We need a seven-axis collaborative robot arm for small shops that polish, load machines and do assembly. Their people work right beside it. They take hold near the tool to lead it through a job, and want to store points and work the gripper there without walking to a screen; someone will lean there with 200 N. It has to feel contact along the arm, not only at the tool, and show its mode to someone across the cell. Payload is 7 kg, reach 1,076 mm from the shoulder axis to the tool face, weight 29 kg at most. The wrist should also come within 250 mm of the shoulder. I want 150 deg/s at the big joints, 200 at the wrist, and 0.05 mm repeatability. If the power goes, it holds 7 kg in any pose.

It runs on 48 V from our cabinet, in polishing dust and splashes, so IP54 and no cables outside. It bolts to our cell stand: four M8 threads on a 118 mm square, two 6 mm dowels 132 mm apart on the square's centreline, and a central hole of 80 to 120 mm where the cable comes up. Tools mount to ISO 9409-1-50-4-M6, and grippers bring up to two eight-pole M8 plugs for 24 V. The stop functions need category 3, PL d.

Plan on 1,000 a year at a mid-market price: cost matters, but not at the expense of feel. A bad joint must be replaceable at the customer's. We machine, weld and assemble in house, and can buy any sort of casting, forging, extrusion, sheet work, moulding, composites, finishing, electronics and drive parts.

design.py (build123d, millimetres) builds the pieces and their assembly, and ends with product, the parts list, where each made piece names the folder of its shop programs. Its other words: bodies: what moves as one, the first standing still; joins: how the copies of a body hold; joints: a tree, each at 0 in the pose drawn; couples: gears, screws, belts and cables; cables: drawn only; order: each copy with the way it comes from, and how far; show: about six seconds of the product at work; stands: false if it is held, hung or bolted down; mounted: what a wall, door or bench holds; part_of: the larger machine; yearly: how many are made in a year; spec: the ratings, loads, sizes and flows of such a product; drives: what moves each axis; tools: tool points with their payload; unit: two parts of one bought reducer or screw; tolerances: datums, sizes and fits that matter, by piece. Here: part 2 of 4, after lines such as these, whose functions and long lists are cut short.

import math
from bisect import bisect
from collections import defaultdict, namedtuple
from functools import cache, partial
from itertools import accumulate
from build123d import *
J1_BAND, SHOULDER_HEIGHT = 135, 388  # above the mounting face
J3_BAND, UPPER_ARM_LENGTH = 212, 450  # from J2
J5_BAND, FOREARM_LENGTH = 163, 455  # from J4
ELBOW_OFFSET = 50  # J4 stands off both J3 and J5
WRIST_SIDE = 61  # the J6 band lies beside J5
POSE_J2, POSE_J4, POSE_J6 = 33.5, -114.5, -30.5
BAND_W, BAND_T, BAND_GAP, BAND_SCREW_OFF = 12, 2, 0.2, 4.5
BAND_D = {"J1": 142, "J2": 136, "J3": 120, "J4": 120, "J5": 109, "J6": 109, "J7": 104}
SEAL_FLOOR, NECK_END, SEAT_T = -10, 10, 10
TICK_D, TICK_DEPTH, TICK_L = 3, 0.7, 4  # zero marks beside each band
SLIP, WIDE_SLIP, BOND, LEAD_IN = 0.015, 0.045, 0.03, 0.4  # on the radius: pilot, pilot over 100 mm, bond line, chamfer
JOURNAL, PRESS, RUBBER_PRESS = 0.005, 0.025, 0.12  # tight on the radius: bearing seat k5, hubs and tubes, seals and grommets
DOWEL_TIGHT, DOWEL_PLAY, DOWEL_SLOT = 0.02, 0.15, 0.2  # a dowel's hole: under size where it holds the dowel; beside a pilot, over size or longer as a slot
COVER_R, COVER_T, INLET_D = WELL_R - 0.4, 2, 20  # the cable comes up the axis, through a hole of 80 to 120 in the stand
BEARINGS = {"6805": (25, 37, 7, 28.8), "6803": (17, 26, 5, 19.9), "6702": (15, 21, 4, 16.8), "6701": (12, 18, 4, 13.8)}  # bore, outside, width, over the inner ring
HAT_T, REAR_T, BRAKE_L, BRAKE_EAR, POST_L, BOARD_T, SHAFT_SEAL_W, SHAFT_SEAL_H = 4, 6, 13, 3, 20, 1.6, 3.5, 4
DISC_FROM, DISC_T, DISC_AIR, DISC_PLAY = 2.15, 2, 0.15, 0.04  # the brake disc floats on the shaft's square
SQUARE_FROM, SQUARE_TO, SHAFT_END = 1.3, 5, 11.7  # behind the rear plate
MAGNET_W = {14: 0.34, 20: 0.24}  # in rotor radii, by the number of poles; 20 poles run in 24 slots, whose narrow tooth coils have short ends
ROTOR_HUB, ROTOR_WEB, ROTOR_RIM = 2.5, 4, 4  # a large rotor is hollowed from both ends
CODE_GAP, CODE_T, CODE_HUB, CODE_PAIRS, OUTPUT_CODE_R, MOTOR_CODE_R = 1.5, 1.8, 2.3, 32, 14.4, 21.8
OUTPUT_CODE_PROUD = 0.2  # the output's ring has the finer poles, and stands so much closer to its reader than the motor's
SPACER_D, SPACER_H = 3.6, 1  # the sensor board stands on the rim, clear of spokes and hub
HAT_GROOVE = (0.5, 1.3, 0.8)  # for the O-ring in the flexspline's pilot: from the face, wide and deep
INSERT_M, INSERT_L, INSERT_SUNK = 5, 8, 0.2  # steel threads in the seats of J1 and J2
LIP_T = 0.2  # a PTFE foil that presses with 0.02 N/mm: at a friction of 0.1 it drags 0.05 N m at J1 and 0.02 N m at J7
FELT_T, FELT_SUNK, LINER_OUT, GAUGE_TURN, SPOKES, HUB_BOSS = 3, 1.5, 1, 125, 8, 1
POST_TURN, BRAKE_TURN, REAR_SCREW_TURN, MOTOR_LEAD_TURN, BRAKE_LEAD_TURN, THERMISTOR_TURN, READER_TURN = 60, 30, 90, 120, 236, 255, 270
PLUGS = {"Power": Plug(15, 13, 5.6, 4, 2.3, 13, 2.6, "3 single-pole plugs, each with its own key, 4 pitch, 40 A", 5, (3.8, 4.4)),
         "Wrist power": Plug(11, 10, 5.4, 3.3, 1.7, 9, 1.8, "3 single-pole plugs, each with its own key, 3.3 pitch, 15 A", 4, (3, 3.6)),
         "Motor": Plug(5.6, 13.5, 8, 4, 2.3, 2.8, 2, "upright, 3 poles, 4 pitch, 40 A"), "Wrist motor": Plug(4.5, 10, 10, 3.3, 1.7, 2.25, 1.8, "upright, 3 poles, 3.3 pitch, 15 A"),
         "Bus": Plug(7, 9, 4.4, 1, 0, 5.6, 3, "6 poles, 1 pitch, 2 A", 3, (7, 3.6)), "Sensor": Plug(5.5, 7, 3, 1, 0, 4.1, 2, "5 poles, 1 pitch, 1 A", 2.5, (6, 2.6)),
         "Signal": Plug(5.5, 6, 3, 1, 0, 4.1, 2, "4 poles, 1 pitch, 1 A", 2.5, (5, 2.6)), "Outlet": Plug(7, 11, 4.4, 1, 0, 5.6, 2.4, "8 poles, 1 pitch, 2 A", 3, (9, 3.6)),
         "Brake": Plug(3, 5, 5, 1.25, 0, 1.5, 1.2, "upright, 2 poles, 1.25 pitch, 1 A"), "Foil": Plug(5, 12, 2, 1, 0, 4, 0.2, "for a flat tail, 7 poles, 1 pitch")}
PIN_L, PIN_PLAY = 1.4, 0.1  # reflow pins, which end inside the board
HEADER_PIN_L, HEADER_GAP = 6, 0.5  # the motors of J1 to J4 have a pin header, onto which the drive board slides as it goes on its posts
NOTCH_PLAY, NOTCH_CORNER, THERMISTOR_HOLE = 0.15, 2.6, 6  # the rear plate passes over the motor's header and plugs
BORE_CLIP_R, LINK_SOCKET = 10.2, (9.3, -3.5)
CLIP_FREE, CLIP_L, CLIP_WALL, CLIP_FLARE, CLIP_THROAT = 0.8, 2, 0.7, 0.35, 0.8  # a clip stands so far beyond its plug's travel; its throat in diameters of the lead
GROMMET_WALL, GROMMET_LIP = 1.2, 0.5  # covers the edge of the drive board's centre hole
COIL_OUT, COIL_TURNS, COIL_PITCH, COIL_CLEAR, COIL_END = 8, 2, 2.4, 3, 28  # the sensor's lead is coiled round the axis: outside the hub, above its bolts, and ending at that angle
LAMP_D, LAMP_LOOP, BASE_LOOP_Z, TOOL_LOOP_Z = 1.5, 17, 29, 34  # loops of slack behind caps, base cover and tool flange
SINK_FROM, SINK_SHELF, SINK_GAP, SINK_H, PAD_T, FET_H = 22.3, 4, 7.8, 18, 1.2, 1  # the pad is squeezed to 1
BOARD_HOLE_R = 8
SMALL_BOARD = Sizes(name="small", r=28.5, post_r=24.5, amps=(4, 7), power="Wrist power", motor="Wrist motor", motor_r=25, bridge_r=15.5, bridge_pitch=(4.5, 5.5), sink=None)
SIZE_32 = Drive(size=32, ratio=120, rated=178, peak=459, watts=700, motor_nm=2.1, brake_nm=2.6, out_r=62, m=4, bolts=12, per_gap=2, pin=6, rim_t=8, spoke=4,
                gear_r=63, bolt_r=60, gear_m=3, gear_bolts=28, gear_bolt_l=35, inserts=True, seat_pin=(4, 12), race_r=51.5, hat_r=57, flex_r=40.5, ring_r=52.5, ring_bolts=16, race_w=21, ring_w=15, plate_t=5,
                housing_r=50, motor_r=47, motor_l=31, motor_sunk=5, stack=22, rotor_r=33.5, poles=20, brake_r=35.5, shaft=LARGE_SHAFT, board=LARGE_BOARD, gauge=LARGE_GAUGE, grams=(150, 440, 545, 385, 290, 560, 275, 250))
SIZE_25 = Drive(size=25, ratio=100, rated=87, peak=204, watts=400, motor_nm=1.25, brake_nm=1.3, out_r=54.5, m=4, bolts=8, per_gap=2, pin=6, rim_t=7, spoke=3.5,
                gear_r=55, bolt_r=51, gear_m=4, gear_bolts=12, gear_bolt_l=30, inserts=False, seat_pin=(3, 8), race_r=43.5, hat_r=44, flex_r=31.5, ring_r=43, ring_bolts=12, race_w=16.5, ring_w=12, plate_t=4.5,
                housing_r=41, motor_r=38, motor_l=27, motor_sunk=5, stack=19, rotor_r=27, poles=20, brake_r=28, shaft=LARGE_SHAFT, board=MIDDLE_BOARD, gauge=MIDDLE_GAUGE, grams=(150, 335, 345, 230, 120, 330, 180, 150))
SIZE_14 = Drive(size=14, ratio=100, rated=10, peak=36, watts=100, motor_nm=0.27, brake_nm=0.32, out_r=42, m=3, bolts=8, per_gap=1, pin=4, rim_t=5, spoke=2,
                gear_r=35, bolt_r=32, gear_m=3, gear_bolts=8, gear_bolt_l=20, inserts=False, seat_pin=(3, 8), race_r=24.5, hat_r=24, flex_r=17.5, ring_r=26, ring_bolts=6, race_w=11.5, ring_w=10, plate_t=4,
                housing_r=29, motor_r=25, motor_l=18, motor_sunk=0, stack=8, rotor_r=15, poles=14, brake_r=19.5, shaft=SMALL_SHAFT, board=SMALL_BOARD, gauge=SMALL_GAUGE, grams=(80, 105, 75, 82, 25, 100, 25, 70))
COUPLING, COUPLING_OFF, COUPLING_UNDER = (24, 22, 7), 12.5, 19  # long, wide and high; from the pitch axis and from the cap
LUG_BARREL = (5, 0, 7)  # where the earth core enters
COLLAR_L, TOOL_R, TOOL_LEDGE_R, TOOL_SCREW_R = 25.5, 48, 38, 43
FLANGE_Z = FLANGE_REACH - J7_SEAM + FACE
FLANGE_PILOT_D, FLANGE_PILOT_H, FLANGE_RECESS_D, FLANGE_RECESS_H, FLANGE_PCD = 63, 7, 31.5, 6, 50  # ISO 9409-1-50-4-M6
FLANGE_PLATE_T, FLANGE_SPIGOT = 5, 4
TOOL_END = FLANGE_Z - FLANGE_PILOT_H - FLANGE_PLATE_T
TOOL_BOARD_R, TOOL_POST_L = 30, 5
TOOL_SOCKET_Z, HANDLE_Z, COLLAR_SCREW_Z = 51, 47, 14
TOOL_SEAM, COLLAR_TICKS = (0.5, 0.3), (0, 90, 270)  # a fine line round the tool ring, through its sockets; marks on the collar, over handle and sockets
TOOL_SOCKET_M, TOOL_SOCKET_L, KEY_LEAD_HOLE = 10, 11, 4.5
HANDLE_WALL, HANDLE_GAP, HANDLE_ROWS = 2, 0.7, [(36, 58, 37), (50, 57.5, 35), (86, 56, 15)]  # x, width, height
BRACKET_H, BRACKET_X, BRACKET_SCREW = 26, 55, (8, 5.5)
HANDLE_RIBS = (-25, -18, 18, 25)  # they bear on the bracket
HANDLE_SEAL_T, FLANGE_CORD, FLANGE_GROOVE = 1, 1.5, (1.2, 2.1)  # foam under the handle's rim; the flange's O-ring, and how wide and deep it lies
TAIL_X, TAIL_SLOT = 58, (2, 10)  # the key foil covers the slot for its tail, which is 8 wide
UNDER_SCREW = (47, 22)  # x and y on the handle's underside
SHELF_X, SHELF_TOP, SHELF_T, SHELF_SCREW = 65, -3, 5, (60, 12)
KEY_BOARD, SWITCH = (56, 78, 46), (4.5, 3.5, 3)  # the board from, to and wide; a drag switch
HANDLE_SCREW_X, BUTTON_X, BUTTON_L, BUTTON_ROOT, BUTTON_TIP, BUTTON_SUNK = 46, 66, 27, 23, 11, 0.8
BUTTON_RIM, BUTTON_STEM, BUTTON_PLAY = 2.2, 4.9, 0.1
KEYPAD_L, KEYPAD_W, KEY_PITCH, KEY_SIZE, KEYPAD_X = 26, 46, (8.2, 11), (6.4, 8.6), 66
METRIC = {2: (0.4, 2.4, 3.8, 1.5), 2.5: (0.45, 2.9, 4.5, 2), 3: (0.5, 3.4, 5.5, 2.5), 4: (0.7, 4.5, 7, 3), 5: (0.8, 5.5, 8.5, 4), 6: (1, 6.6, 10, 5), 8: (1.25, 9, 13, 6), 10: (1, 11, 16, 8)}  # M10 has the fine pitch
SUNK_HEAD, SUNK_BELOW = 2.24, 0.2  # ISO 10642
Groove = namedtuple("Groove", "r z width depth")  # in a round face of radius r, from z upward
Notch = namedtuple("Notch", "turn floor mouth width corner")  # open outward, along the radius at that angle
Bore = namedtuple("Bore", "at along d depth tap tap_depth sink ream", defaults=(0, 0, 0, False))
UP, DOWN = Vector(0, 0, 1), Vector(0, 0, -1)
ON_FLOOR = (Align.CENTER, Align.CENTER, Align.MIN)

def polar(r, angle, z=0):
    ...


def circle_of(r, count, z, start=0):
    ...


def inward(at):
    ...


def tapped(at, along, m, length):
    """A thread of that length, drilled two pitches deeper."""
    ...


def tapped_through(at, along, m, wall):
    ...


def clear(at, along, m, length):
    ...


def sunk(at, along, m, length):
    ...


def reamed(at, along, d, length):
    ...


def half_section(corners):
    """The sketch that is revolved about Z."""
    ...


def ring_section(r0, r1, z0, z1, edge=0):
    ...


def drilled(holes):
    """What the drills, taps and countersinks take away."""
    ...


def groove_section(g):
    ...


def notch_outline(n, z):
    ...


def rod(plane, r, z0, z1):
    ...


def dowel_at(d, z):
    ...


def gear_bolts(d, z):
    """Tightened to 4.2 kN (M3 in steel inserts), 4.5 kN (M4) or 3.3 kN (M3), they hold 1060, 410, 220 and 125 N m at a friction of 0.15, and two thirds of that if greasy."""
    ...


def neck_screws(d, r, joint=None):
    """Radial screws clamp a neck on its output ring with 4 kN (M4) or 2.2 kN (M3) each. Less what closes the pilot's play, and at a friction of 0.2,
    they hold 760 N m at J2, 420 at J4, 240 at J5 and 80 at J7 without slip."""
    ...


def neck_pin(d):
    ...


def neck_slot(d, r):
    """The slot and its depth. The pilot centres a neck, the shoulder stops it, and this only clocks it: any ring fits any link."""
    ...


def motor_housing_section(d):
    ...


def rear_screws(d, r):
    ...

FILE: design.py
def motor_housing_holes(d):
    return [*(clear(at, DOWN, d.gear_m, d.plate_t + 0.5) for at in gear_bolts(d, d.hat_under)), reamed(dowel_at(d, d.hat_under), DOWN, d.seat_pin[0], d.plate_t + 1),
            *(sunk(at, inward(at), 2, 3) for at in rear_screws(d, d.housing_r - 0.3))]


def hat_groove(d):
    return Groove(d.hat_r, d.hat_under + HAT_GROOVE[0], *HAT_GROOVE[1:])


def make_motor_housing(d):
    with BuildPart() as housing:
        revolve(half_section(motor_housing_section(d)), Axis.Z)
        revolve(groove_section(hat_groove(d)), Axis.Z, mode=Mode.SUBTRACT)
        add(drilled(motor_housing_holes(d)), mode=Mode.SUBTRACT)
    return housing.part


def wave_under(d):
    return d.race_top + 2


def motor_shaft_section(d):
    r, bore, top, end, rotor_top = d.shaft_r, d.tube_r + 0.5, d.ring_top - 2.5, d.back - SHAFT_END, d.stack_top + 1
    journal, rear_top, hub_seat = r + JOURNAL, d.back + 2 + d.bearing_w, d.shaft.end_r + PRESS
    return [(bore, end), (hub_seat, end, 0.3), (hub_seat, d.back - SQUARE_TO), (journal, d.back - SQUARE_TO, 0.2), (journal, rear_top), (r + 1.5 - BOND, rear_top, 0.3), (r + 1.5 - BOND, rotor_top),
            (r + 3, rotor_top), (r + 3, rotor_top + 2), (r + 1.5, rotor_top + 2), (r + 1.5, d.front), (journal, d.front), (journal, wave_under(d), 0.2), (r - 0.5 + PRESS, wave_under(d)), (r - 0.5 + PRESS, top, LEAD_IN), (bore, top)]


def make_motor_shaft(d):
    with BuildPart() as shaft:
        revolve(half_section(motor_shaft_section(d)), Axis.Z)
        with BuildSketch(Plane.XY.offset(d.back - SQUARE_FROM)):  # four flats drive the brake disc
            Circle(d.shaft.square)
            Rectangle(d.shaft.square, d.shaft.square, mode=Mode.SUBTRACT)
        extrude(amount=-SHAFT_END, mode=Mode.SUBTRACT)
    return shaft.part


def encoder_hub_section(d):
    """From the back of the rear plate."""
    end, outer, seat = CODE_GAP + CODE_HUB - POST_L, d.shaft_r + 2.1, d.shaft_r + 1.5 - SLIP
    _, outside, width, _ = BEARINGS[d.shaft.tube_bearing]
    return [(outside / 2 + SLIP, end, 0.3), (seat, end, 0.3), (seat, -BRAKE_L - 0.5), (outer, -BRAKE_L - 0.5), (outer, -SQUARE_TO, 0.3), (d.shaft.end_r, -SQUARE_TO, 0.3), (d.shaft.end_r, end + width), (outside / 2 + SLIP, end + width)]


def make_encoder_hub(d):
    """On the motor shaft's end: it carries the motor's code ring, and the bearing that centres the output tube."""
    with BuildPart() as hub:
        revolve(half_section(encoder_hub_section(d)), Axis.Z)
    return hub.part


def rear_plate_section(d):
    top = d.back + 2 + d.bearing_w
    return [(d.shaft_r + 2.3, d.back), (d.rear_r - SLIP, d.back, 0.3), (d.rear_r - SLIP, d.rear, 0.3), (d.bearing_r + 2, d.rear), (d.bearing_r + 2, top, 0.3), (d.bearing_r + 0.005, top, LEAD_IN), (d.bearing_r + 0.005, d.back + 1), (d.shaft_r + 2.3, d.back + 1)]


def brake_screws(d, z):
    return circle_of(d.brake_r - 2.2, 3, z, BRAKE_TURN)


def winding_leads(d, z):
    """Where the three phases and the thermistor's lead leave the motor."""
    r = min(d.board.motor_r, d.motor_r - 3.5)
    return [Vector(r, k * PLUGS[d.board.motor].pitch, z).rotate(Axis.Z, MOTOR_LEAD_TURN) for k in (-1, 0, 1)], polar(r, THERMISTOR_TURN, z)


def motor_notch(d):
    """It lets the motor's plug through, and clocks the header while the stator's bond cures."""
    p = PLUGS[d.board.motor]
    return Notch(MOTOR_LEAD_TURN, winding_leads(d, 0)[1].length - p.length / 2 - NOTCH_CORNER, d.rear_r, p.width + 2 * NOTCH_PLAY, NOTCH_CORNER)


def rear_plate_holes(d):
    sink = [at.rotate(Axis.Z, MOTOR_LEAD_TURN) for at in sink_screws(d.board, d.back)] if d.board.sink else []
    return [*(tapped_through(at, UP, 2.5, REAR_T) for at in circle_of(d.post_r, 3, d.back, POST_TURN) + brake_screws(d, d.back) + sink),
            Bore(winding_leads(d, d.back)[1], UP, THERMISTOR_HOLE, REAR_T + 1), *(tapped(at, inward(at), 2, 5) for at in rear_screws(d, d.rear_r))]


def make_rear_plate(d):
    with BuildPart() as plate:
        revolve(half_section(rear_plate_section(d)), Axis.Z)
        extrude(notch_outline(motor_notch(d), d.back), amount=REAR_T, dir=UP, mode=Mode.SUBTRACT)
        add(drilled(rear_plate_holes(d)), mode=Mode.SUBTRACT)
    return plate.part


def sink_screws(size, z):
    return [Vector(size.sink.foot + size.sink.leg / 2, side * (SINK_GAP + size.sink.leg / 2), z) for side in (-1, 1)]


def sink_reach(size):
    return size.motor_r - PLUGS[size.motor].length / 2 - 0.5


def heat_sink_outline(size):
    """A shelf over the transistors, and a leg on either side of the motor's socket."""
    end, side = size.sink.foot + size.sink.leg, SINK_GAP + size.sink.leg
    half = [(sink_reach(size), SINK_GAP), (end, SINK_GAP), (end, side), (SINK_FROM, side)]
    return half + [(x, -y) for x, y in half[::-1]]


def heat_sink_holes(size):
    return [sunk(at, UP, 2.5, SINK_H + 1) for at in sink_screws(size, -SINK_H)]


def make_heat_sink(size):
    """Leads the bridge's heat round the brake to the rear plate, on which it stands at z = 0."""
    with BuildPart() as sink:
        with BuildSketch():
            Polygon(*heat_sink_outline(size), align=None)
        extrude(amount=-SINK_H)
        Box(size.sink.foot, size.r, SINK_H - SINK_SHELF, align=(Align.MIN, Align.CENTER, Align.MAX), mode=Mode.SUBTRACT)
        add(drilled(heat_sink_holes(size)), mode=Mode.SUBTRACT)
    return sink.part


def output_flange_section(d):
    under, top, pilot, bore, spigot = d.ring_top - 1.5, d.hub_top + 2, d.flex_r + 1.2 - SLIP, d.tube_r - PRESS, d.gauge.bore_r - SLIP
    return [(d.tube_r - 1, top - 1), (bore, top - 1), (bore, under + FELT_SUNK, LEAD_IN), (d.shaft_r, under + FELT_SUNK), (d.shaft_r, under, 0.3), (pilot, under, 0.3), (pilot, d.ring_top), (d.ring_r, d.ring_top, 0.3), (d.ring_r, d.ring_top + d.m, 0.3),
            (d.gauge.hub_r, d.ring_top + d.m), (d.gauge.hub_r, d.hub_top, LEAD_IN), (spigot, d.hub_top), (spigot, top, LEAD_IN), (d.tube_r - 1, top, LEAD_IN)]


def ring_bolts(d, z):
    return circle_of(d.ring_bolt_r, d.ring_bolts, z)


def hub_bolts(d, z):
    return circle_of(d.gauge.bolt_r, d.gauge.bolts, z, 180 / d.gauge.bolts)


def output_flange_holes(d):
    hub = d.hub_top - d.ring_top + 1.5
    return [*(clear(at, DOWN, d.m, d.m + 0.5) for at in ring_bolts(d, d.ring_top + d.m)), *(tapped_through(at, DOWN, d.gauge.m, hub) for at in hub_bolts(d, d.hub_top)), reamed(polar(d.gauge.bolt_r, 0, d.hub_top), DOWN, 3, 5.6)]


def make_output_flange(d):
    with BuildPart() as flange:
        revolve(half_section(output_flange_section(d)), Axis.Z)
        add(drilled(output_flange_holes(d)), mode=Mode.SUBTRACT)
    return flange.part


def output_tube_section(d):
    return [(d.tube_r - 1, d.code_face), (d.tube_r, d.code_face, 0.3), (d.tube_r, d.hub_top + 1, 0.3), (d.tube_r - 1, d.hub_top + 1)]


def make_output_tube(d):
    """Brings the output's angle back to the rear encoder, and keeps the cables off the motor shaft. Ground h6; pressed into the flange, with a ball bearing at its other end."""
    with BuildPart() as tube:
        revolve(half_section(output_tube_section(d)), Axis.Z)
    return tube.part


def torque_sensor_section(d):
    g, hub = d.gauge, d.sensor_top + HUB_BOSS
    return [(g.bore_r, d.hub_top, LEAD_IN), (d.rim_r - SLIP, d.hub_top, 0.3), (d.rim_r - SLIP, d.hub_top + 1), (d.out_r - 0.3, d.hub_top + 1, 0.3), (d.out_r - 0.3, d.rim_top, LEAD_IN), (g.r, d.rim_top), (g.r, d.sensor_top, 0.3),
            (g.hub_r, d.sensor_top), (g.hub_r, hub, 0.3), (g.bore_r, hub, 0.8)]


def rim_dowel(d, z):
    return polar(d.rim_bolt_r, (-180 if d.per_gap == 2 else -120) / d.bolts, z)


def earth_stud(d):
    return polar(d.rim_bolt_r, 270 - 180 / d.bolts, d.rim_top)


def rim_bolts(d, z):
    return circle_of(d.rim_bolt_r, d.bolts, z)


def gauge_screws(gauge, z):
    return circle_of(gauge.r - 2.6, 4, z)


def torque_sensor_holes(d):
    g, earth = d.gauge, [tapped_through(earth_stud(d), DOWN, 3, d.rim_t)] if d in (SIZE_32, SIZE_25) else []
    return [*(clear(at, DOWN, d.m, d.rim_t) for at in rim_bolts(d, d.rim_top)), *(clear(at, DOWN, g.m, g.height + 2) for at in hub_bolts(d, d.sensor_top + HUB_BOSS)), *earth,
            reamed(polar(g.bolt_r, 0, d.hub_top), UP, 3, 3.6), reamed(rim_dowel(d, d.rim_top), DOWN, 3 + DOWEL_PLAY, d.rim_t), *(tapped(at, DOWN, 2, 4.5) for at in gauge_screws(g, d.sensor_top))]


def sensor_window(d):
    """The curved slot between two measuring spokes: middle radius, width, and the angles of its end centres."""
    r, width = d.gauge.window_r, d.gauge.window_w
    start = math.degrees(math.asin((width + d.spoke) / 2 / r))
    return r, width, start, 360 / SPOKES - start


def gauge_places(d):
    """Two bridges of four, on alternate spokes. The gauges lie toward the hub, where the spokes bend most, on alternate flanks: torque stretches two and shortens two.
    At half the height tilt hardly strains them, and cancels in the bridge."""
    r, _, start, _ = sensor_window(d)
    return [Rot(0, 0, 90 * k + 360 / SPOKES * bridge) * Pos(polar(r, flank * start)) * Rot(0, 0, -flank * GAUGE_TURN) for bridge in range(2) for k, flank in enumerate((1, -1, 1, -1))]


def make_torque_sensor(d):
    r, width, start, stop = sensor_window(d)
    with BuildPart() as sensor:
        revolve(half_section(torque_sensor_section(d)), Axis.Z)
        with BuildSketch(Plane.XY.offset(d.hub_top)):
            for turn in range(0, 360, 360 // SPOKES):
                SlotArc(Edge.make_circle(r, start_angle=turn + start, end_angle=turn + stop), width)
        extrude(amount=d.gauge.height, mode=Mode.SUBTRACT)
        add(drilled(torque_sensor_holes(d)), mode=Mode.SUBTRACT)
    return sensor.part


def output_ring_section(d):
    under, top, pilot = SEAL_FLOOR + 0.4, d.hub_top + 1, d.out_r - (WIDE_SLIP if d.out_r > 50 else SLIP)
    return [(d.rim_r, under, 0.3), (d.skirt_r, under, LEAD_IN), (d.skirt_r, -BAND_W / 2), (pilot, -BAND_W / 2), (pilot, top, LEAD_IN), (d.rim_r, top, 0.3)]


def output_ring_holes(d):
    """Nothing shuts its two dowels in, so their holes are tight."""
    return [*(tapped(at, DOWN, d.m, 2.5 * d.m + 1.5) for at in rim_bolts(d, d.hub_top + 1)), *(tapped_through(at, inward(at), d.m, d.out_r - d.rim_r) for at in neck_screws(d, d.out_r)),
            reamed(neck_pin(d), inward(neck_pin(d)), d.pin - DOWEL_TIGHT, d.out_r - d.rim_r + 1), reamed(rim_dowel(d, d.hub_top + 1), DOWN, 3 - DOWEL_TIGHT, 5.6)]


def make_output_ring(d):
    with BuildPart() as ring:
        revolve(half_section(output_ring_section(d)), Axis.Z)
        add(drilled(output_ring_holes(d)), mode=Mode.SUBTRACT)
    return ring.part


def make_drive_board(size):
    with BuildPart() as board:
        with BuildSketch():
            Circle(size.r)
            Circle(BOARD_HOLE_R, mode=Mode.SUBTRACT)
            with PolarLocations(size.post_r, 3, POST_TURN):
                Circle(1.35, mode=Mode.SUBTRACT)
        extrude(amount=BOARD_T)
        add(drilled(pin_holes(drive_sockets(size))), mode=Mode.SUBTRACT)
    return board.part


def sensor_board_notches(gauge):
    """Their centres and radius."""
    return circle_of(gauge.r + 2, 8, 0, 22.5), 4.5


def make_sensor_board(gauge):
    centres, notch_r = sensor_board_notches(gauge)
    with BuildPart() as board:
        with BuildSketch():
            Circle(gauge.r)
            Circle(gauge.hub_r + 0.6, mode=Mode.SUBTRACT)
            with Locations(*centres):
                Circle(notch_r, mode=Mode.SUBTRACT)
            with Locations(*gauge_screws(gauge, 0)):
                Circle(1.1, mode=Mode.SUBTRACT)
        extrude(amount=BOARD_T)
    return board.part


# A socket on a board: its kind, the middle of its mouth, the angle that the mouth faces, the board's side, and whether a clip holds the lead in front of it.
Socket = namedtuple("Socket", "kind mouth facing top clip", defaults=[False])


def toward_bore(kind, r, angle, top=False):
    return Socket(kind, polar(r, angle), angle + 180, top)


def clip_ahead(kind):
    """From a seated plug to the middle of its clip."""
    return PLUGS[kind].travel + CLIP_FREE + CLIP_L / 2


def behind_clip(kind, clip, facing, top=False):
    return Socket(kind, clip - polar(clip_ahead(kind), facing), facing, top, True)


def pin_holes(sockets):
    """The power and motor sockets are soldered into the board, by three pins each."""
    return [Bore(s.mouth - polar(p.behind, s.facing) + polar(k * p.pitch, s.facing + 90), UP, p.hole, BOARD_T + 1) for s in sockets.values() for p in [PLUGS[s.kind]] if p.hole for k in (-1, 0, 1)]


def drive_sockets(size):
    power, rim = PLUGS[size.power], size.motor_r - PLUGS["Brake"].length / 2
    link, beside = Vector(LINK_SOCKET) + (power.length, 0), Vector(0, (power.width + PLUGS["Bus"].width) / 2 + 1)
    return {"link power": Socket(size.power, link, 0, False, True), "link bus": Socket("Bus", link + beside, 0, False, True),
            **{name: behind_clip(kind, polar(BORE_CLIP_R, turn), turn + 180) for name, kind, turn in (("bore power", size.power, 210), ("bore bus", "Bus", 270), ("sensor", "Sensor", 62))},
            "light": Socket("Signal", polar(LAMP_LOOP, 158), 68, False),
            "motor": toward_bore(size.motor, size.motor_r - PLUGS[size.motor].length / 2, MOTOR_LEAD_TURN, True), "brake": toward_bore("Brake", rim, BRAKE_LEAD_TURN, True), "thermistor": toward_bore("Brake", rim, THERMISTOR_TURN, True)}


def bridge_rows(size):
    """For each phase, where its high transistor, its low one and its shunt lie."""
    along, across = size.bridge_pitch
    return [[Vector(size.bridge_r + x, k * across).rotate(Axis.Z, MOTOR_LEAD_TURN) for x in (along, 0, -along - 0.3)] for k in (-1, 0, 1)]


def sensor_sockets(gauge):
    between_bolts = 360 / gauge.bolts * (gauge.bolts // 6)
    return {"sensor": behind_clip("Sensor", polar(gauge.hub_r + COIL_OUT, COIL_END), COIL_END - 90, True), "light": toward_bore("Signal", gauge.hub_r + 5, between_bolts + 180, True)}


LIGHT_SOCKETS = {"light": toward_bore("Signal", 0, 0)}  # over the drive board's centre hole, clear of its power sockets
TOOL_SOCKETS = {"bore power": Socket("Wrist power", Vector(-7, 6), 0, False, True), "bore bus": Socket("Bus", Vector(-7, -6), 0, False, True), "keys": Socket("Signal", Vector(25, 0), 0, False),
                "left": Socket("Outlet", Vector(0, 20), 90, False), "right": Socket("Outlet", Vector(0, -20), 270, False)}
KEY_SOCKETS = {"keys": Socket("Signal", Vector(KEY_BOARD[0] + 2, 0), 180, True), "foil": Socket("Foil", Vector(KEY_BOARD[1] - 1, 0), 0, True)}


# ---------------------------------------------------------------- bought pieces of a drive
def raceway(d, play):
    middle, half = d.race_top - d.race_w / 2, d.race_w / 8
    return [(d.race_r + play, middle - half), (d.race_r + half + play, middle), (d.race_r + play, middle + half)]


def ring_seal_r(d):
    return d.flex_r + 2.75

def make_flexspline(d):
    top = d.ring_top - 2
    with BuildPart() as hat:
        revolve(half_section([(d.flex_r - 0.8, top), (d.flex_r - 0.8, d.hat_top - 0.8, 1), (d.hat_r, d.hat_top - 0.8), (d.hat_r, d.hat_under, LEAD_IN),
                              (d.gear_r, d.hat_under), (d.gear_r, d.hat_top), (d.flex_r, d.hat_top, 0.6), (d.flex_r, top)]), Axis.Z)
        add(drilled([clear(at, DOWN, d.gear_m, HAT_T + 1) for at in gear_bolts(d, d.hat_top)]), mode=Mode.SUBTRACT)
        if d is SIZE_32:
            with BuildSketch(Plane(dowel_at(d, d.hat_under))):  # a radial slot: the pilot centres it, and the dowel only takes torque
                SlotCenterToCenter(DOWEL_SLOT, d.seat_pin[0] + 2 * SLIP)
            extrude(amount=HAT_T, mode=Mode.SUBTRACT)
    return hat.part


def gear_bolt_head(d):
    """The heads lie on a step of the outer ring, so that the thread holds through the whole seat or insert."""
    return d.seat - (INSERT_L if d.inserts else SEAT_T - 0.5) + d.gear_bolt_l


def make_roller_outer_ring(d):
    step_r, step = d.bolt_r - METRIC[d.gear_m][2] / 2 - 0.2, gear_bolt_head(d)
    with BuildPart() as ring:
        revolve(half_section([(d.race_r, d.hat_top), *raceway(d, 0), (d.race_r, d.race_top), (step_r, d.race_top, 0.3), (step_r, step), (d.gear_r, step), (d.gear_r, d.hat_top)]), Axis.Z)
        with Locations(*gear_bolts(d, step)):
            Hole(METRIC[d.gear_m][1] / 2)
    return ring.part


def make_roller_inner_ring(d):
    play = -0.02
    with BuildPart() as ring:
        revolve(half_section([(d.race_r + play, d.hat_top + 1.2), *raceway(d, play), (d.race_r + play, d.race_top + 1), (d.flex_r + 1, d.race_top + 1), (d.flex_r + 1, d.hat_top + 1.2)]), Axis.Z)
    return ring.part


def ring_gear_holes(d):
    return [Bore(at, DOWN, d.m, 2 * d.m + 2) for at in ring_bolts(d, d.ring_top)]


def make_ring_gear(d):
    g, under, top = ring_seal_r(d), d.race_top + 1, d.ring_top
    with BuildPart() as ring:
        revolve(half_section([(d.flex_r + 0.1, under), (d.ring_r, under, 0.3), (d.ring_r, top, 0.3), (g + 0.7, top), (g + 0.7, top - 0.8), (g - 0.7, top - 0.8), (g - 0.7, top), (d.flex_r + 1.2, top, 0.3), (d.flex_r + 1.2, top - 2), (d.flex_r + 0.1, top - 2)]), Axis.Z)
        add(drilled(ring_gear_holes(d)), mode=Mode.SUBTRACT)
    return ring.part


def make_wave_generator(d):
    bore, r, under, top = d.shaft_r - 0.5, d.flex_r - 0.85, wave_under(d), d.ring_top - 2.5
    cam = 0.76 * r
    with BuildPart() as generator:
        revolve(half_section([(bore, under, 0.2), (r, under, 0.3), (r, top, 0.3), (bore, top)]), Axis.Z)
        for z in (under, top - 1):  # the gap between the rings of its flexible bearing
            revolve(ring_section(cam + 1, r - 1, z, z + 1), Axis.Z, mode=Mode.SUBTRACT)
    return generator.part


def make_stator(d):
    with BuildPart() as stator:
        revolve(ring_section(d.rotor_r + 0.5, d.motor_r, d.stack_top - d.stack, d.stack_top, 0.3), Axis.Z)
        revolve(ring_section(d.rotor_r + 1.5, d.motor_r - 2, d.rear + 1, d.front - 1, 1.2), Axis.Z)
    return stator.part


def make_rotor(d):
    bore, r, under, top = d.shaft_r + 1.5, d.rotor_r - 2, d.stack_top - d.stack - 1, d.stack_top + 1
    hub, rim, hollow = bore + ROTOR_HUB, r - ROTOR_RIM, (top - under - ROTOR_WEB) / 2
    with BuildPart() as rotor:
        revolve(ring_section(bore, r, under, top, LEAD_IN), Axis.Z)
        if hub < rim:
            for z in (under, top - hollow):
                revolve(ring_section(hub, rim, z, z + hollow), Axis.Z, mode=Mode.SUBTRACT)
        with BuildSketch(Plane.XY.offset(under + 0.5)):
            with PolarLocations(d.rotor_r - 1.9, d.poles):
                Rectangle(2.8, MAGNET_W[d.poles] * d.rotor_r)
        extrude(amount=d.stack + 1)
    return rotor.part


def make_plain_ring(r0, r1, width, edge=0):
    with BuildPart() as ring:
        revolve(ring_section(r0, r1, 0, width, edge), Axis.Z)
    return ring.part


def make_bearing_ring(size, outer):
    """One ring of a ball bearing; the row of balls goes with the inner one."""
    bore, outside, width, over = BEARINGS[size]
    r, face = over / 2 + 0.02 * outer, (outside if outer else bore) / 2
    with BuildPart() as ring:
        revolve(half_section([(face, 0, 0.3), (r, 0), (r, width / 2 - 1), (r + 1, width / 2), (r, width / 2 + 1), (r, width), (face, width, 0.3)]), Axis.Z)
    return ring.part


def make_lip_seal(r0, r1, width):
    with BuildPart() as seal:
        revolve(half_section([(r1, 0, 0.3), (r1, width), (r1 - 0.9, width), (r1 - 0.9, 1), (r0 + 1.2, 1), (r0 + 0.6, width - 0.4), (r0, width - 0.4), (r0, width - 0.9), (r0 + 0.7, 0)]), Axis.Z)
    return seal.part


def make_lip_ring(r0, r1, width):
    """A rubber ring that carries a thin lip. It runs on the link's side of the torque sensor, so that its drag must stay far under the sensor's 0.3 N m."""
    with BuildPart() as seal:
        revolve(half_section([(r1, 0, 0.3), (r1, width), (r1 - 0.9, width), (r1 - 0.9, 0.8), (r0 + 1.1 + LIP_T, 0.8), (r0 + LIP_T, width - 0.8), (r0 + LIP_T, width - 0.4),
                              (r0, width - 0.4), (r0, width - 0.9), (r0 + 1.1, 0.7), (r0 + 1.1, 0)]), Axis.Z)
    return seal.part


def make_o_ring(r, cord=1):
    with BuildPart() as ring:
        Torus(r, cord / 2)
    return ring.part


def cores(kind):
    """How far each core lies off the middle of its socket."""
    p = PLUGS[kind]
    return (-p.pitch, 0, p.pitch) if p.hole else (0,)


def clip_size(kind):
    """Wide and high."""
    p = PLUGS[kind]
    return 2 * cores(kind)[-1] + p.lead + 2 * CLIP_WALL, (p.height + p.lead) / 2 + 0.3


def make_clip(kind):
    """An open comb on a solder foot. Once the plug is home, the lead is pressed in from above, so that no twist or pull reaches the contacts."""
    p, (width, height) = PLUGS[kind], clip_size(kind)
    throat = CLIP_THROAT * p.lead / 2
    with BuildPart() as clip:
        with BuildSketch(Plane.YZ):
            Rectangle(width, height, align=(Align.CENTER, Align.MIN))
            with Locations(*((y, p.height / 2) for y in cores(kind))):
                Circle(p.lead / 2, mode=Mode.SUBTRACT)
                half = [(throat, 0), (throat, p.lead / 2 - 0.2), (throat + 0.5, p.lead / 2 + 0.4)]
                Polygon(*half, *((-y, z) for y, z in half[::-1]), align=None, mode=Mode.SUBTRACT)
        extrude(amount=CLIP_L / 2, both=True)
        with Locations(*(Plane((CLIP_L / 2, y, p.height / 2), z_dir=(1, 0, 0)) for y in cores(kind))):  # a flared mouth, where the lead starts to bend
            CounterSinkHole(p.lead / 2 - 0.1, p.lead / 2 + CLIP_FLARE, CLIP_L, 30)
    return clip.part


def make_board_grommet():
    """The leads bend into the bore over its rounded mouth; z = 0 is the board's back."""
    r, bore, top = BOARD_HOLE_R, BOARD_HOLE_R - GROMMET_WALL, BOARD_T + GROMMET_LIP
    with BuildPart() as grommet:
        revolve(half_section([(r + 0.8, 0), (r, 0), (r, BOARD_T), (r + 0.4, BOARD_T), (r, top), (bore, top), (bore, -GROMMET_LIP), (r + 0.8, -GROMMET_LIP)]), Axis.Z)
        fillet(grommet.edges().filter_by(GeomType.CIRCLE).group_by(Axis.Z)[0].sort_by(SortBy.RADIUS)[0], 1.8)
    return grommet.part


def make_motor_header():
    """The insulator, pressed over three pins once they are soldered to the stator's connection ring. It ends in the rear plate's notch; z = 0 is the drive board's face."""
    p, top = PLUGS["Motor"], POST_L + REAR_T - 1
    with BuildPart() as header:
        with Locations((0, 0, p.height + HEADER_GAP)):
            Box(p.length, p.width, top - p.height - HEADER_GAP, align=ON_FLOOR)
        chamfer(header.edges().group_by(Axis.Z)[0], 0.8)
        with Locations(*((0, y, top) for y in cores("Motor"))):
            Hole(p.lead / 2 - PRESS)
    return header.part


def make_header_pin():
    """One phase: 3.1 mm2 of copper."""
    p = PLUGS["Motor"]
    tip, root = p.height + HEADER_GAP - HEADER_PIN_L, POST_L + REAR_T + 1
    with BuildPart() as pin:
        revolve(half_section([(0, tip), (p.lead / 2, tip, LEAD_IN), (p.lead / 2, root), (0, root)]), Axis.Z)
    return pin.part


def make_earth_lug():
    """A ring terminal M3, its barrel bent upright."""
    with BuildPart() as lug:
        with BuildSketch():
            Circle(2.75)
            Rectangle(7, 3.6, align=(Align.MIN, Align.CENTER))
            Circle(1.6, mode=Mode.SUBTRACT)
        extrude(amount=0.8)
        with Locations(LUG_BARREL):
            Cylinder(1.7, LUG_BARREL[2], align=(Align.CENTER, Align.CENTER, Align.MAX))
    return lug.part


def make_brake(d):
    """Mounting plate, the slot in which the disc runs, then armature, springs and coil."""
    bore, disc = d.shaft_r + 2.5, d.back - DISC_FROM
    with BuildPart() as brake:
        revolve(ring_section(bore, d.brake_r, d.brake_end, d.back, 0.3), Axis.Z)
        revolve(ring_section(bore - 1, d.brake_r - 5.2, disc - DISC_T - DISC_AIR, disc + DISC_AIR), Axis.Z, mode=Mode.SUBTRACT)
        with Locations(*(Plane(at, z_dir=DOWN) for at in brake_screws(d, d.brake_end))):
            CounterBoreHole(METRIC[2.5][1] / 2, 2.6, BRAKE_L - BRAKE_EAR, BRAKE_L)
    return brake.part


def make_brake_disc(d):
    """Its square hole slides on the shaft, so that the armature presses it onto the plate and both linings hold."""
    with BuildPart() as disc:
        with BuildSketch(Plane.XY.offset(d.back - DISC_FROM)):
            Circle(d.brake_r - 5.6)
            RectangleRounded(d.shaft.square + 2 * DISC_PLAY, d.shaft.square + 2 * DISC_PLAY, 4, mode=Mode.SUBTRACT)
        extrude(amount=-DISC_T)
    return disc.part


def make_motor_code_ring(d):
    top, bore, inner, floor = d.brake_end - 0.5, d.shaft_r + 1.5, OUTPUT_CODE_R + 0.5, d.code_face + CODE_HUB
    with BuildPart() as ring:
        revolve(half_section([(bore, top, 0.2), (bore, floor), (inner, floor), (inner, d.code_face), (MOTOR_CODE_R, d.code_face), (MOTOR_CODE_R, top)]), Axis.Z)
    return ring.part


def make_output_code_ring(tube_r):
    """Its hub stops on the inner ring of the tube's bearing, which sets the air gap."""
    with BuildPart() as ring:
        revolve(half_section([(tube_r + SLIP, -OUTPUT_CODE_PROUD), (OUTPUT_CODE_R, -OUTPUT_CODE_PROUD), (OUTPUT_CODE_R, CODE_T), (tube_r + 0.8, CODE_T), (tube_r + 0.8, CODE_HUB), (tube_r + SLIP, CODE_HUB)]), Axis.Z)
    return ring.part


def reader_at(reader):
    """Between the two tracks of its code ring, on the board's grid of 0.25: the master tracks lie at a radius of 13.04 and 20.37, and a reader may be 0.5 off."""
    return polar(round(4 * (CODE_PAIRS * reader.pole / math.pi - reader.tracks / 2)) / 4, READER_TURN)


def make_strain_gauge(gauge):
    """It lies on the hollow flank of a spoke, at half its height; its tail ends under the sensor board."""
    with BuildPart() as foil:
        for z0, z1, angle in ((-gauge.height / 2 - 1, -gauge.height / 2 + 1, 30), (-gauge.height / 2, SPACER_H, 16)):
            revolve(ring_section(gauge.window_w / 2 - 0.3, gauge.window_w / 2 - BOND, z0, z1).rotate(Axis.Z, -angle / 2), Axis.Z, angle)
    return foil.part


def make_block(length, width, height):
    with BuildPart() as block:
        Box(length, width, height, align=ON_FLOOR)
    return block.part


def make_socket(kind):
    """A keyed socket with its plug in it; the lead leaves at x = 0, or at the top of an upright one. The motor's takes the pins of its header."""
    p = PLUGS[kind]
    grip = 0.3 * p.length if p.plug else 0
    with BuildPart() as socket:
        with Locations((-grip, 0)):
            Box(p.length - grip, p.width, p.height, align=(Align.MAX, Align.CENTER, Align.MIN))
        if p.plug:
            with Locations(*((-grip / 2, y, p.height / 2) for y in cores(kind))):
                Box(grip, *p.plug)
        if p.hole:
            with Locations(*((-p.behind, y, -PIN_L) for y in cores(kind))):
                Cylinder(p.hole / 2 - PIN_PLAY, PIN_L, align=ON_FLOOR)
        if kind == "Motor":
            with Locations(*((-p.behind, y, p.height) for y in cores(kind))):
                CounterSinkHole(p.lead / 2, p.lead / 2 + 0.7, HEADER_PIN_L, 90)
    return socket.part


def make_coupling():
    """A double socket in a foam sleeve, with the leads' plugs in both ends of X. It goes in through the cap's opening, and passes no joint."""
    length, width, height = COUPLING
    with BuildPart() as coupling:
        Box(length, width - 1, height - 1)
        Box(length / 2, width, height)
    return coupling.part


# ---------------------------------------------------------------- fasteners
def key_socket(across, top, depth):
    return Solid.extrude(Face(Wire.make_polygon(circle_of(across / math.sqrt(3), 6, top))), DOWN * depth)


def make_cap_screw(m, length):
    head = METRIC[m][2] / 2
    with BuildPart() as screw:
        revolve(half_section([(0, -length), (m / 2, -length, 0.1 * m), (m / 2, 0), (head, 0), (head, m, 0.1 * m), (0, m)]), Axis.Z)
        add(key_socket(METRIC[m][3], m, 0.55 * m), mode=Mode.SUBTRACT)
    return screw.part


def make_countersunk_screw(m, length):
    head = SUNK_HEAD * m / 2
    with BuildPart() as screw:
        revolve(half_section([(0, -length), (m / 2, -length, 0.1 * m), (m / 2, m / 2 - head), (head, 0), (0, 0)]), Axis.Z)
        add(key_socket(0.63 * m, 0, 0.44 * m), mode=Mode.SUBTRACT)
    return screw.part


def make_tapping_screw():
    with BuildPart() as screw:
        revolve(half_section([(0, -6.5), (0.4, -6.5), (1.1, -5.5), (1.1, 0), (2.1, 0), (2.1, 1.8, 0.7), (0, 1.8)]), Axis.Z)
        with Locations((0, 0, 1.8)):
            Box(2, 0.5, 1.9, mode=Mode.SUBTRACT)
            Box(0.5, 2, 1.9, mode=Mode.SUBTRACT)
    return screw.part


def make_dowel(d, length):
    with BuildPart() as pin:
        revolve(half_section([(0, 0), (d / 2, 0, 0.3), (d / 2, length, 0.3), (0, length)]), Axis.Z)
    return pin.part


def make_standoff(length):
    with BuildPart() as post:
        with BuildSketch():
            RegularPolygon(2, 6, major_radius=False)
        extrude(amount=length)
        Cylinder(1.25, 5, align=(Align.CENTER, Align.CENTER, Align.MAX))
        with Locations((0, 0, length)):
            Hole(1.25, 4.3)
    return post.part


def make_inlet():
    """Round panel connector; its shoulder is at z = 0, its thread above."""
    with BuildPart() as inlet:
        revolve(half_section([(0, -3), (10, -3), (10, -10), (11.5, -10, 0.5), (11.5, -2), (13.5, -2), (13.5, 0), (INLET_D / 2, 0), (INLET_D / 2, 8, 0.5), (0, 8)]), Axis.Z)
    return inlet.part


def make_inlet_nut():
    with BuildPart() as nut:
        with BuildSketch():
            RegularPolygon(12, 6, major_radius=False)
            Circle(INLET_D / 2, mode=Mode.SUBTRACT)
        extrude(amount=3)
    return nut.part


# ---------------------------------------------------------------- tool end
OUTWARD = Vector(1, 0, 0)


def collar_screws(r):
    return [polar(r, angle, COLLAR_SCREW_Z) for angle in (85, 95, 265, 275)]


def collar_section():
    start = -BAND_W / 2
    return [(TOOL_R + 0.1, start, LEAD_IN), (BAND_D["J7"] / 2, start, 0.3), (BAND_D["J7"] / 2, start + COLLAR_L, 1), (TOOL_R + 0.1, start + COLLAR_L, 0.3)]


def collar_holes():
    return [sunk(at, inward(at), 2, 5) for at in collar_screws(BAND_D["J7"] / 2)]


def collar_ticks():
    """Where the cutter of each mark enters the rim."""
    return [polar(BAND_D["J7"] / 2 + TICK_D / 2 - TICK_DEPTH, turn, COLLAR_L - BAND_W / 2) for turn in COLLAR_TICKS]


def make_collar():
    with BuildPart() as collar:
        revolve(half_section(collar_section()), Axis.Z)
        add([rod(Plane(at), TICK_D / 2, -TICK_L, 1) for at in collar_ticks()], mode=Mode.SUBTRACT)
        add(drilled(collar_holes()), mode=Mode.SUBTRACT)
    return collar.part


def tool_ring_section():
    bore, ledge, (wide, deep) = SIZE_14.out_r, TOOL_END - 8, FLANGE_GROOVE
    return [(TOOL_LEDGE_R, ledge), (bore, ledge - 6), (bore, -BAND_W / 2, LEAD_IN), (TOOL_R, -BAND_W / 2, LEAD_IN), (TOOL_R, TOOL_END, 0.3),
            (TOOL_LEDGE_R + wide, TOOL_END, 0.3), (TOOL_LEDGE_R + wide, TOOL_END - deep), (TOOL_LEDGE_R, TOOL_END - deep, 0.3)]


def flange_screws(z):
    return circle_of(TOOL_SCREW_R, 8, z, 22.5)


def flange_dowel():
    return polar(TOOL_SCREW_R, 180, TOOL_END)


def bracket_screws(x):
    return [Vector(x, side * BRACKET_SCREW[0], HANDLE_Z + BRACKET_SCREW[1]) for side in (-1, 1)]


def tool_sockets():
    return circle_of(TOOL_R, 2, TOOL_SOCKET_Z, 90)


def tool_ring_holes():
    return [*(sunk(at, inward(at), SIZE_14.m, 7) for at in neck_screws(SIZE_14, TOOL_R)), *(tapped(at, inward(at), 2, 7) for at in collar_screws(TOOL_R)), *(tapped(at, DOWN, 3, 7.3) for at in flange_screws(TOOL_END)),
            *(tapped(at, inward(at), TOOL_SOCKET_M, TOOL_SOCKET_L + 1) for at in tool_sockets()), *(tapped(at, -OUTWARD, 4, 10) for at in bracket_screws(math.sqrt(TOOL_R ** 2 - BRACKET_SCREW[0] ** 2) + 0.4)), Bore(Vector(TOOL_R, 0, HANDLE_Z), -OUTWARD, KEY_LEAD_HOLE, 8),
            reamed(flange_dowel(), DOWN, 3, 6.1)]


def tool_seam():
    return Groove(TOOL_R, TOOL_SOCKET_Z - TOOL_SEAM[0] / 2, *TOOL_SEAM)


def make_tool_ring():
    slot, depth = neck_slot(SIZE_14, TOOL_R)
    with BuildPart() as ring:
        revolve(half_section(tool_ring_section()), Axis.Z)
        revolve(groove_section(tool_seam()), Axis.Z, mode=Mode.SUBTRACT)
        extrude(notch_outline(slot, -BAND_W / 2), amount=depth, dir=UP, mode=Mode.SUBTRACT)
        add(drilled(tool_ring_holes()), mode=Mode.SUBTRACT)
    return ring.part


def tool_flange_section():
    inner, plate, floor, pilot = TOOL_END - FLANGE_SPIGOT, TOOL_END + FLANGE_PLATE_T, FLANGE_Z - FLANGE_RECESS_H, FLANGE_PILOT_D / 2 - 0.01
    return [(0, inner), (TOOL_LEDGE_R - SLIP, inner, LEAD_IN), (TOOL_LEDGE_R - SLIP, TOOL_END), (TOOL_R, TOOL_END, 0.3), (TOOL_R, plate, 0.6), (pilot, plate), (pilot, FLANGE_Z, 0.6), (FLANGE_RECESS_D / 2, FLANGE_Z, 0.6), (FLANGE_RECESS_D / 2, floor), (0, floor)]


def tool_posts(z):
    return circle_of(SMALL_BOARD.post_r, 3, z, POST_TURN)


def tool_flange_holes():
    """ISO 9409-1-50-4-M6 with its dowel hole; the screws and the dowel to the tool ring; the posts of the tool board."""
    return [*(tapped(at, DOWN, 6, 10) for at in circle_of(FLANGE_PCD / 2, 4, FLANGE_Z, 45)), reamed(polar(FLANGE_PCD / 2, 0, FLANGE_Z), DOWN, 6, 8),
            *(sunk(at, DOWN, 3, FLANGE_PLATE_T + 0.5) for at in flange_screws(TOOL_END + FLANGE_PLATE_T)), *(tapped(at, UP, 2.5, 6) for at in tool_posts(TOOL_END - FLANGE_SPIGOT)), reamed(flange_dowel(), UP, 3, 2.4)]


def make_tool_flange():
    with BuildPart() as flange:
        revolve(half_section(tool_flange_section()), Axis.Z)
        add(drilled(tool_flange_holes()), mode=Mode.SUBTRACT)
    return flange.part


def make_tool_socket():
    """The insert of an eight-pole M8 socket, IEC 61076-2-104; the plug screws into the shell round it, whose face is at z = 0."""
    with BuildPart() as socket:
        revolve(half_section([(0, -TOOL_SOCKET_L), (4 + PRESS, -TOOL_SOCKET_L), (4 + PRESS, -6.5), (2.6, -6.5), (2.6, -0.5), (0, -0.5)]), Axis.Z)
        with Locations((0, 0, -0.5), *circle_of(1.7, 7, -0.5)):
            Hole(0.35, 3)
    return socket.part


def handle_side(x):
    """Half the handle's width at x."""
    (x0, w0, _), (x1, w1, _) = HANDLE_ROWS[:2] if x < HANDLE_ROWS[1][0] else HANDLE_ROWS[1:]
    return (w0 + (w1 - w0) * (x - x0) / (x1 - x0)) / 2


def button_plane(side):
    (x0, w0, _), (x1, w1, _) = HANDLE_ROWS[1:]
    return Plane((BUTTON_X, side * handle_side(BUTTON_X), HANDLE_Z), (x1 - x0, side * (w1 - w0) / 2, 0), ((w0 - w1) / 2, side * (x1 - x0), 0))


def keypad_plane():
    (x0, _, h0), (x1, _, h1) = HANDLE_ROWS[1:]
    slope = (h0 - h1) / 2 / (x1 - x0)
    return Plane((KEYPAD_X, 0, HANDLE_Z - h0 / 2 + slope * (KEYPAD_X - x0)), (1, 0, slope), (slope, 0, -1))


def foil_tail():
    """Where the key foil's tail goes through the shell."""
    on_top = keypad_plane()
    return on_top.origin + on_top.x_dir * (TAIL_X - KEYPAD_X) / on_top.x_dir.X


def tail_slot():
    """It widens outward, for the slide that shapes it."""
    length, width = TAIL_SLOT
    return Solid.make_loft([Pos(foil_tail() + UP * z) * Wire.make_rect(length + more, width + more) for z, more in ((HANDLE_WALL + 1, 0), (-40, 1.5))], ruled=True)


def drag_switch_at(side):
    return Vector(BUTTON_X, side * (handle_side(BUTTON_X) - BUTTON_STEM - SWITCH[1] / 2 - BUTTON_PLAY))


def button_outline(play):
    l, a, b = BUTTON_L / 2 + play, BUTTON_ROOT / 2 + play, BUTTON_TIP / 2 + play
    face = Face(Wire.make_polygon([(-l, -a), (l, -b), (l, b), (-l, a)]))
    return face.fillet_2d(3 + play / 2, face.vertices())


def shelf_screws(z):
    return [Vector(SHELF_SCREW[0], side * SHELF_SCREW[1], z) for side in (-1, 1)]


def under_screws(z):
    return [Vector(UNDER_SCREW[0], side * UNDER_SCREW[1], z) for side in (-1, 1)]


def bracket_side(x):
    return handle_side(x) - HANDLE_WALL - 0.1


def handle_bracket_holes():
    return [*(sunk(at, -OUTWARD, 4, 8) for at in bracket_screws(BRACKET_X)), Bore(Vector(BRACKET_X, 0, HANDLE_Z), -OUTWARD, KEY_LEAD_HOLE, 8),
            *(tapped(Vector(HANDLE_SCREW_X, side * bracket_side(HANDLE_SCREW_X), HANDLE_Z), Vector(0, -side, 0), 2, 4.7) for side in (-1, 1)), *(tapped(at, DOWN, 2.5, SHELF_T + 1) for at in shelf_screws(HANDLE_Z + SHELF_TOP)),
            *(tapped(at, DOWN, 2, 6.5) for at in under_screws(HANDLE_Z + BRACKET_H / 2))]


def make_handle_bracket():
    """A saddle on the tool ring, with a shelf for the key board."""
    with BuildPart() as bracket:
        with BuildSketch(Plane.XY.offset(HANDLE_Z - BRACKET_H / 2)):
            Polygon(*((x, side * bracket_side(x)) for x, side in ((HANDLE_ROWS[0][0], -1), (SHELF_X, -1), (SHELF_X, 1), (HANDLE_ROWS[0][0], 1))), align=None)
            Circle(TOOL_R, mode=Mode.SUBTRACT)
        extrude(amount=BRACKET_H)
        for z, side in ((SHELF_TOP, Align.MIN), (SHELF_TOP - SHELF_T, Align.MAX)):
            with Locations((BRACKET_X, 0, HANDLE_Z + z)):
                Box(SHELF_X, 2 * TOOL_R, BRACKET_H, align=(Align.MIN, Align.CENTER, side), mode=Mode.SUBTRACT)
        add(drilled(handle_bracket_holes()), mode=Mode.SUBTRACT)
    return bracket.part


def handle_body(wall=0):
    """The wedge; with wall, the room inside it."""
    (x0, w0, h0), (x1, w1, h1), (x2, w2, h2) = HANDLE_ROWS
    rows = [(x0 - wall, w0, h0), (x1, w1, h1), (x2 - wall, w2, h2 + wall * (h1 - h2) / (x2 - x1))]
    with BuildPart() as body:
        for x, width, height in rows:
            with BuildSketch(Plane((x, 0, HANDLE_Z), (0, 1, 0), OUTWARD)):
                Rectangle(width - 2 * wall, height - 2 * wall)
        loft(ruled=True)
        fillet([edge for edge in body.edges() if edge.center().X > x1 + 1 or edge.bounding_box().size.X > 1], 3 - wall)
    return body.part


def handle_shell_holes():
    (x0, _, h0), (x1, _, h1) = HANDLE_ROWS[:2]
    underside = HANDLE_Z + (h0 + (h1 - h0) * (UNDER_SCREW[0] - x0) / (x1 - x0)) / 2
    return [*(sunk(Vector(HANDLE_SCREW_X, side * handle_side(HANDLE_SCREW_X), HANDLE_Z), Vector(0, -side, 0), 2, 3) for side in (-1, 1)), *(sunk(at, DOWN, 2, 3) for at in under_screws(underside))]


def button_hollow(z):
    """The room inside a button's rim, from its seat to z."""
    return Solid.make_loft([Pos(0, 0, level) * button_outline(-inset).outer_wire() for level, inset in ((-BUTTON_SUNK, BUTTON_RIM), (z, BUTTON_RIM + 0.2))])


def button_pocket(side):
    return button_plane(side) * (Solid.extrude(Pos(0, 0, -BUTTON_SUNK) * button_outline(0.2), UP * 3) + button_hollow(-HANDLE_WALL - 0.3))


def handle_room():
    """The inside of the shell, less its ribs."""
    rib = lambda y, side: Solid.make_loft([Wire.make_polygon([(x, y + u * half, HANDLE_Z + side * z) for u, z in ((-1, face), (1, face), (1, BRACKET_H), (-1, BRACKET_H))])
                                           for x, half, face in ((HANDLE_ROWS[0][0] - 3, 0.4, BRACKET_H / 2 + 0.3), (SHELF_X, 0.7, BRACKET_H / 2))])
    return handle_body(HANDLE_WALL) - [rib(y, side) for y in HANDLE_RIBS for side in (-1, 1)]


def make_handle_shell():
    outside, room = handle_body(), handle_room()
    with BuildPart() as shell:
        add(outside)
        add(room, mode=Mode.SUBTRACT)
        add(rod(Plane.XY, TOOL_R + HANDLE_GAP, 0, FLANGE_Z), mode=Mode.SUBTRACT)
        add([button_pocket(-1), button_pocket(1), tail_slot()], mode=Mode.SUBTRACT)
        add(drilled(handle_shell_holes()), mode=Mode.SUBTRACT)
    return shell.part


def make_handle_seal():
    """A foam frame on the tool ring, under the shell's rim."""
    outside, room = handle_body(), handle_body(HANDLE_WALL)
    with BuildPart() as seal:
        revolve(ring_section(TOOL_R, TOOL_R + HANDLE_SEAL_T, 0, FLANGE_Z).rotate(Axis.Z, -90), Axis.Z, 180)
        add(outside, mode=Mode.INTERSECT)
        add(room, mode=Mode.SUBTRACT)
    return seal.part


def make_drag_button():
    with BuildPart() as button:
        extrude(Pos(0, 0, -BUTTON_SUNK) * button_outline(0), amount=2, dir=UP)
        chamfer(button.faces().sort_by(Axis.Z)[-1].edges(), 0.5)
        add(button_hollow(0), mode=Mode.SUBTRACT)  # leaves a membrane that a finger presses in
        with Locations((0, 0, -BUTTON_STEM)):  # its stem reaches the switch
            Cone(0.9, 1, BUTTON_STEM, align=ON_FLOOR)
    return button.part


def make_keypad():
    with BuildPart() as pad:
        with BuildSketch():
            RectangleRounded(KEYPAD_L, KEYPAD_W, 2)
        extrude(amount=0.8)
        with BuildSketch(Plane.XY.offset(0.8)):
            with GridLocations(*KEY_PITCH, 3, 4):
                RectangleRounded(*KEY_SIZE, 1.2)
        extrude(amount=0.6)
    return pad.part


def make_key_board():
    start, stop, width = KEY_BOARD
    with BuildPart() as board:
        with BuildSketch():
            with Locations(((start + stop) / 2, 0)):
                Rectangle(stop - start, width)
            with Locations(*shelf_screws(0)):
                Circle(1.35, mode=Mode.SUBTRACT)
        extrude(amount=BOARD_T)
    return board.part


def make_tool_board():
    with BuildPart() as board:
        with BuildSketch():
            Circle(TOOL_BOARD_R)
            with Locations(*tool_posts(0)):
                Circle(1.35, mode=Mode.SUBTRACT)
        extrude(amount=BOARD_T)
        add(drilled(pin_holes(TOOL_SOCKETS)), mode=Mode.SUBTRACT)
    return board.part


# ---------------------------------------------------------------- where the links stand
OVER = Rot(180, 0, 0)
AT_SHOULDER = Pos(0, 0, SHOULDER_HEIGHT)
AT_J2 = AT_SHOULDER * Rot(0, POSE_J2, 0)
AT_J4 = AT_J2 * Pos(ELBOW_OFFSET, 0, UPPER_ARM_LENGTH)
AT_J6 = AT_J4 * Rot(0, -POSE_J4, 0) * Pos(-ELBOW_OFFSET, WRIST_SIDE, FOREARM_LENGTH)
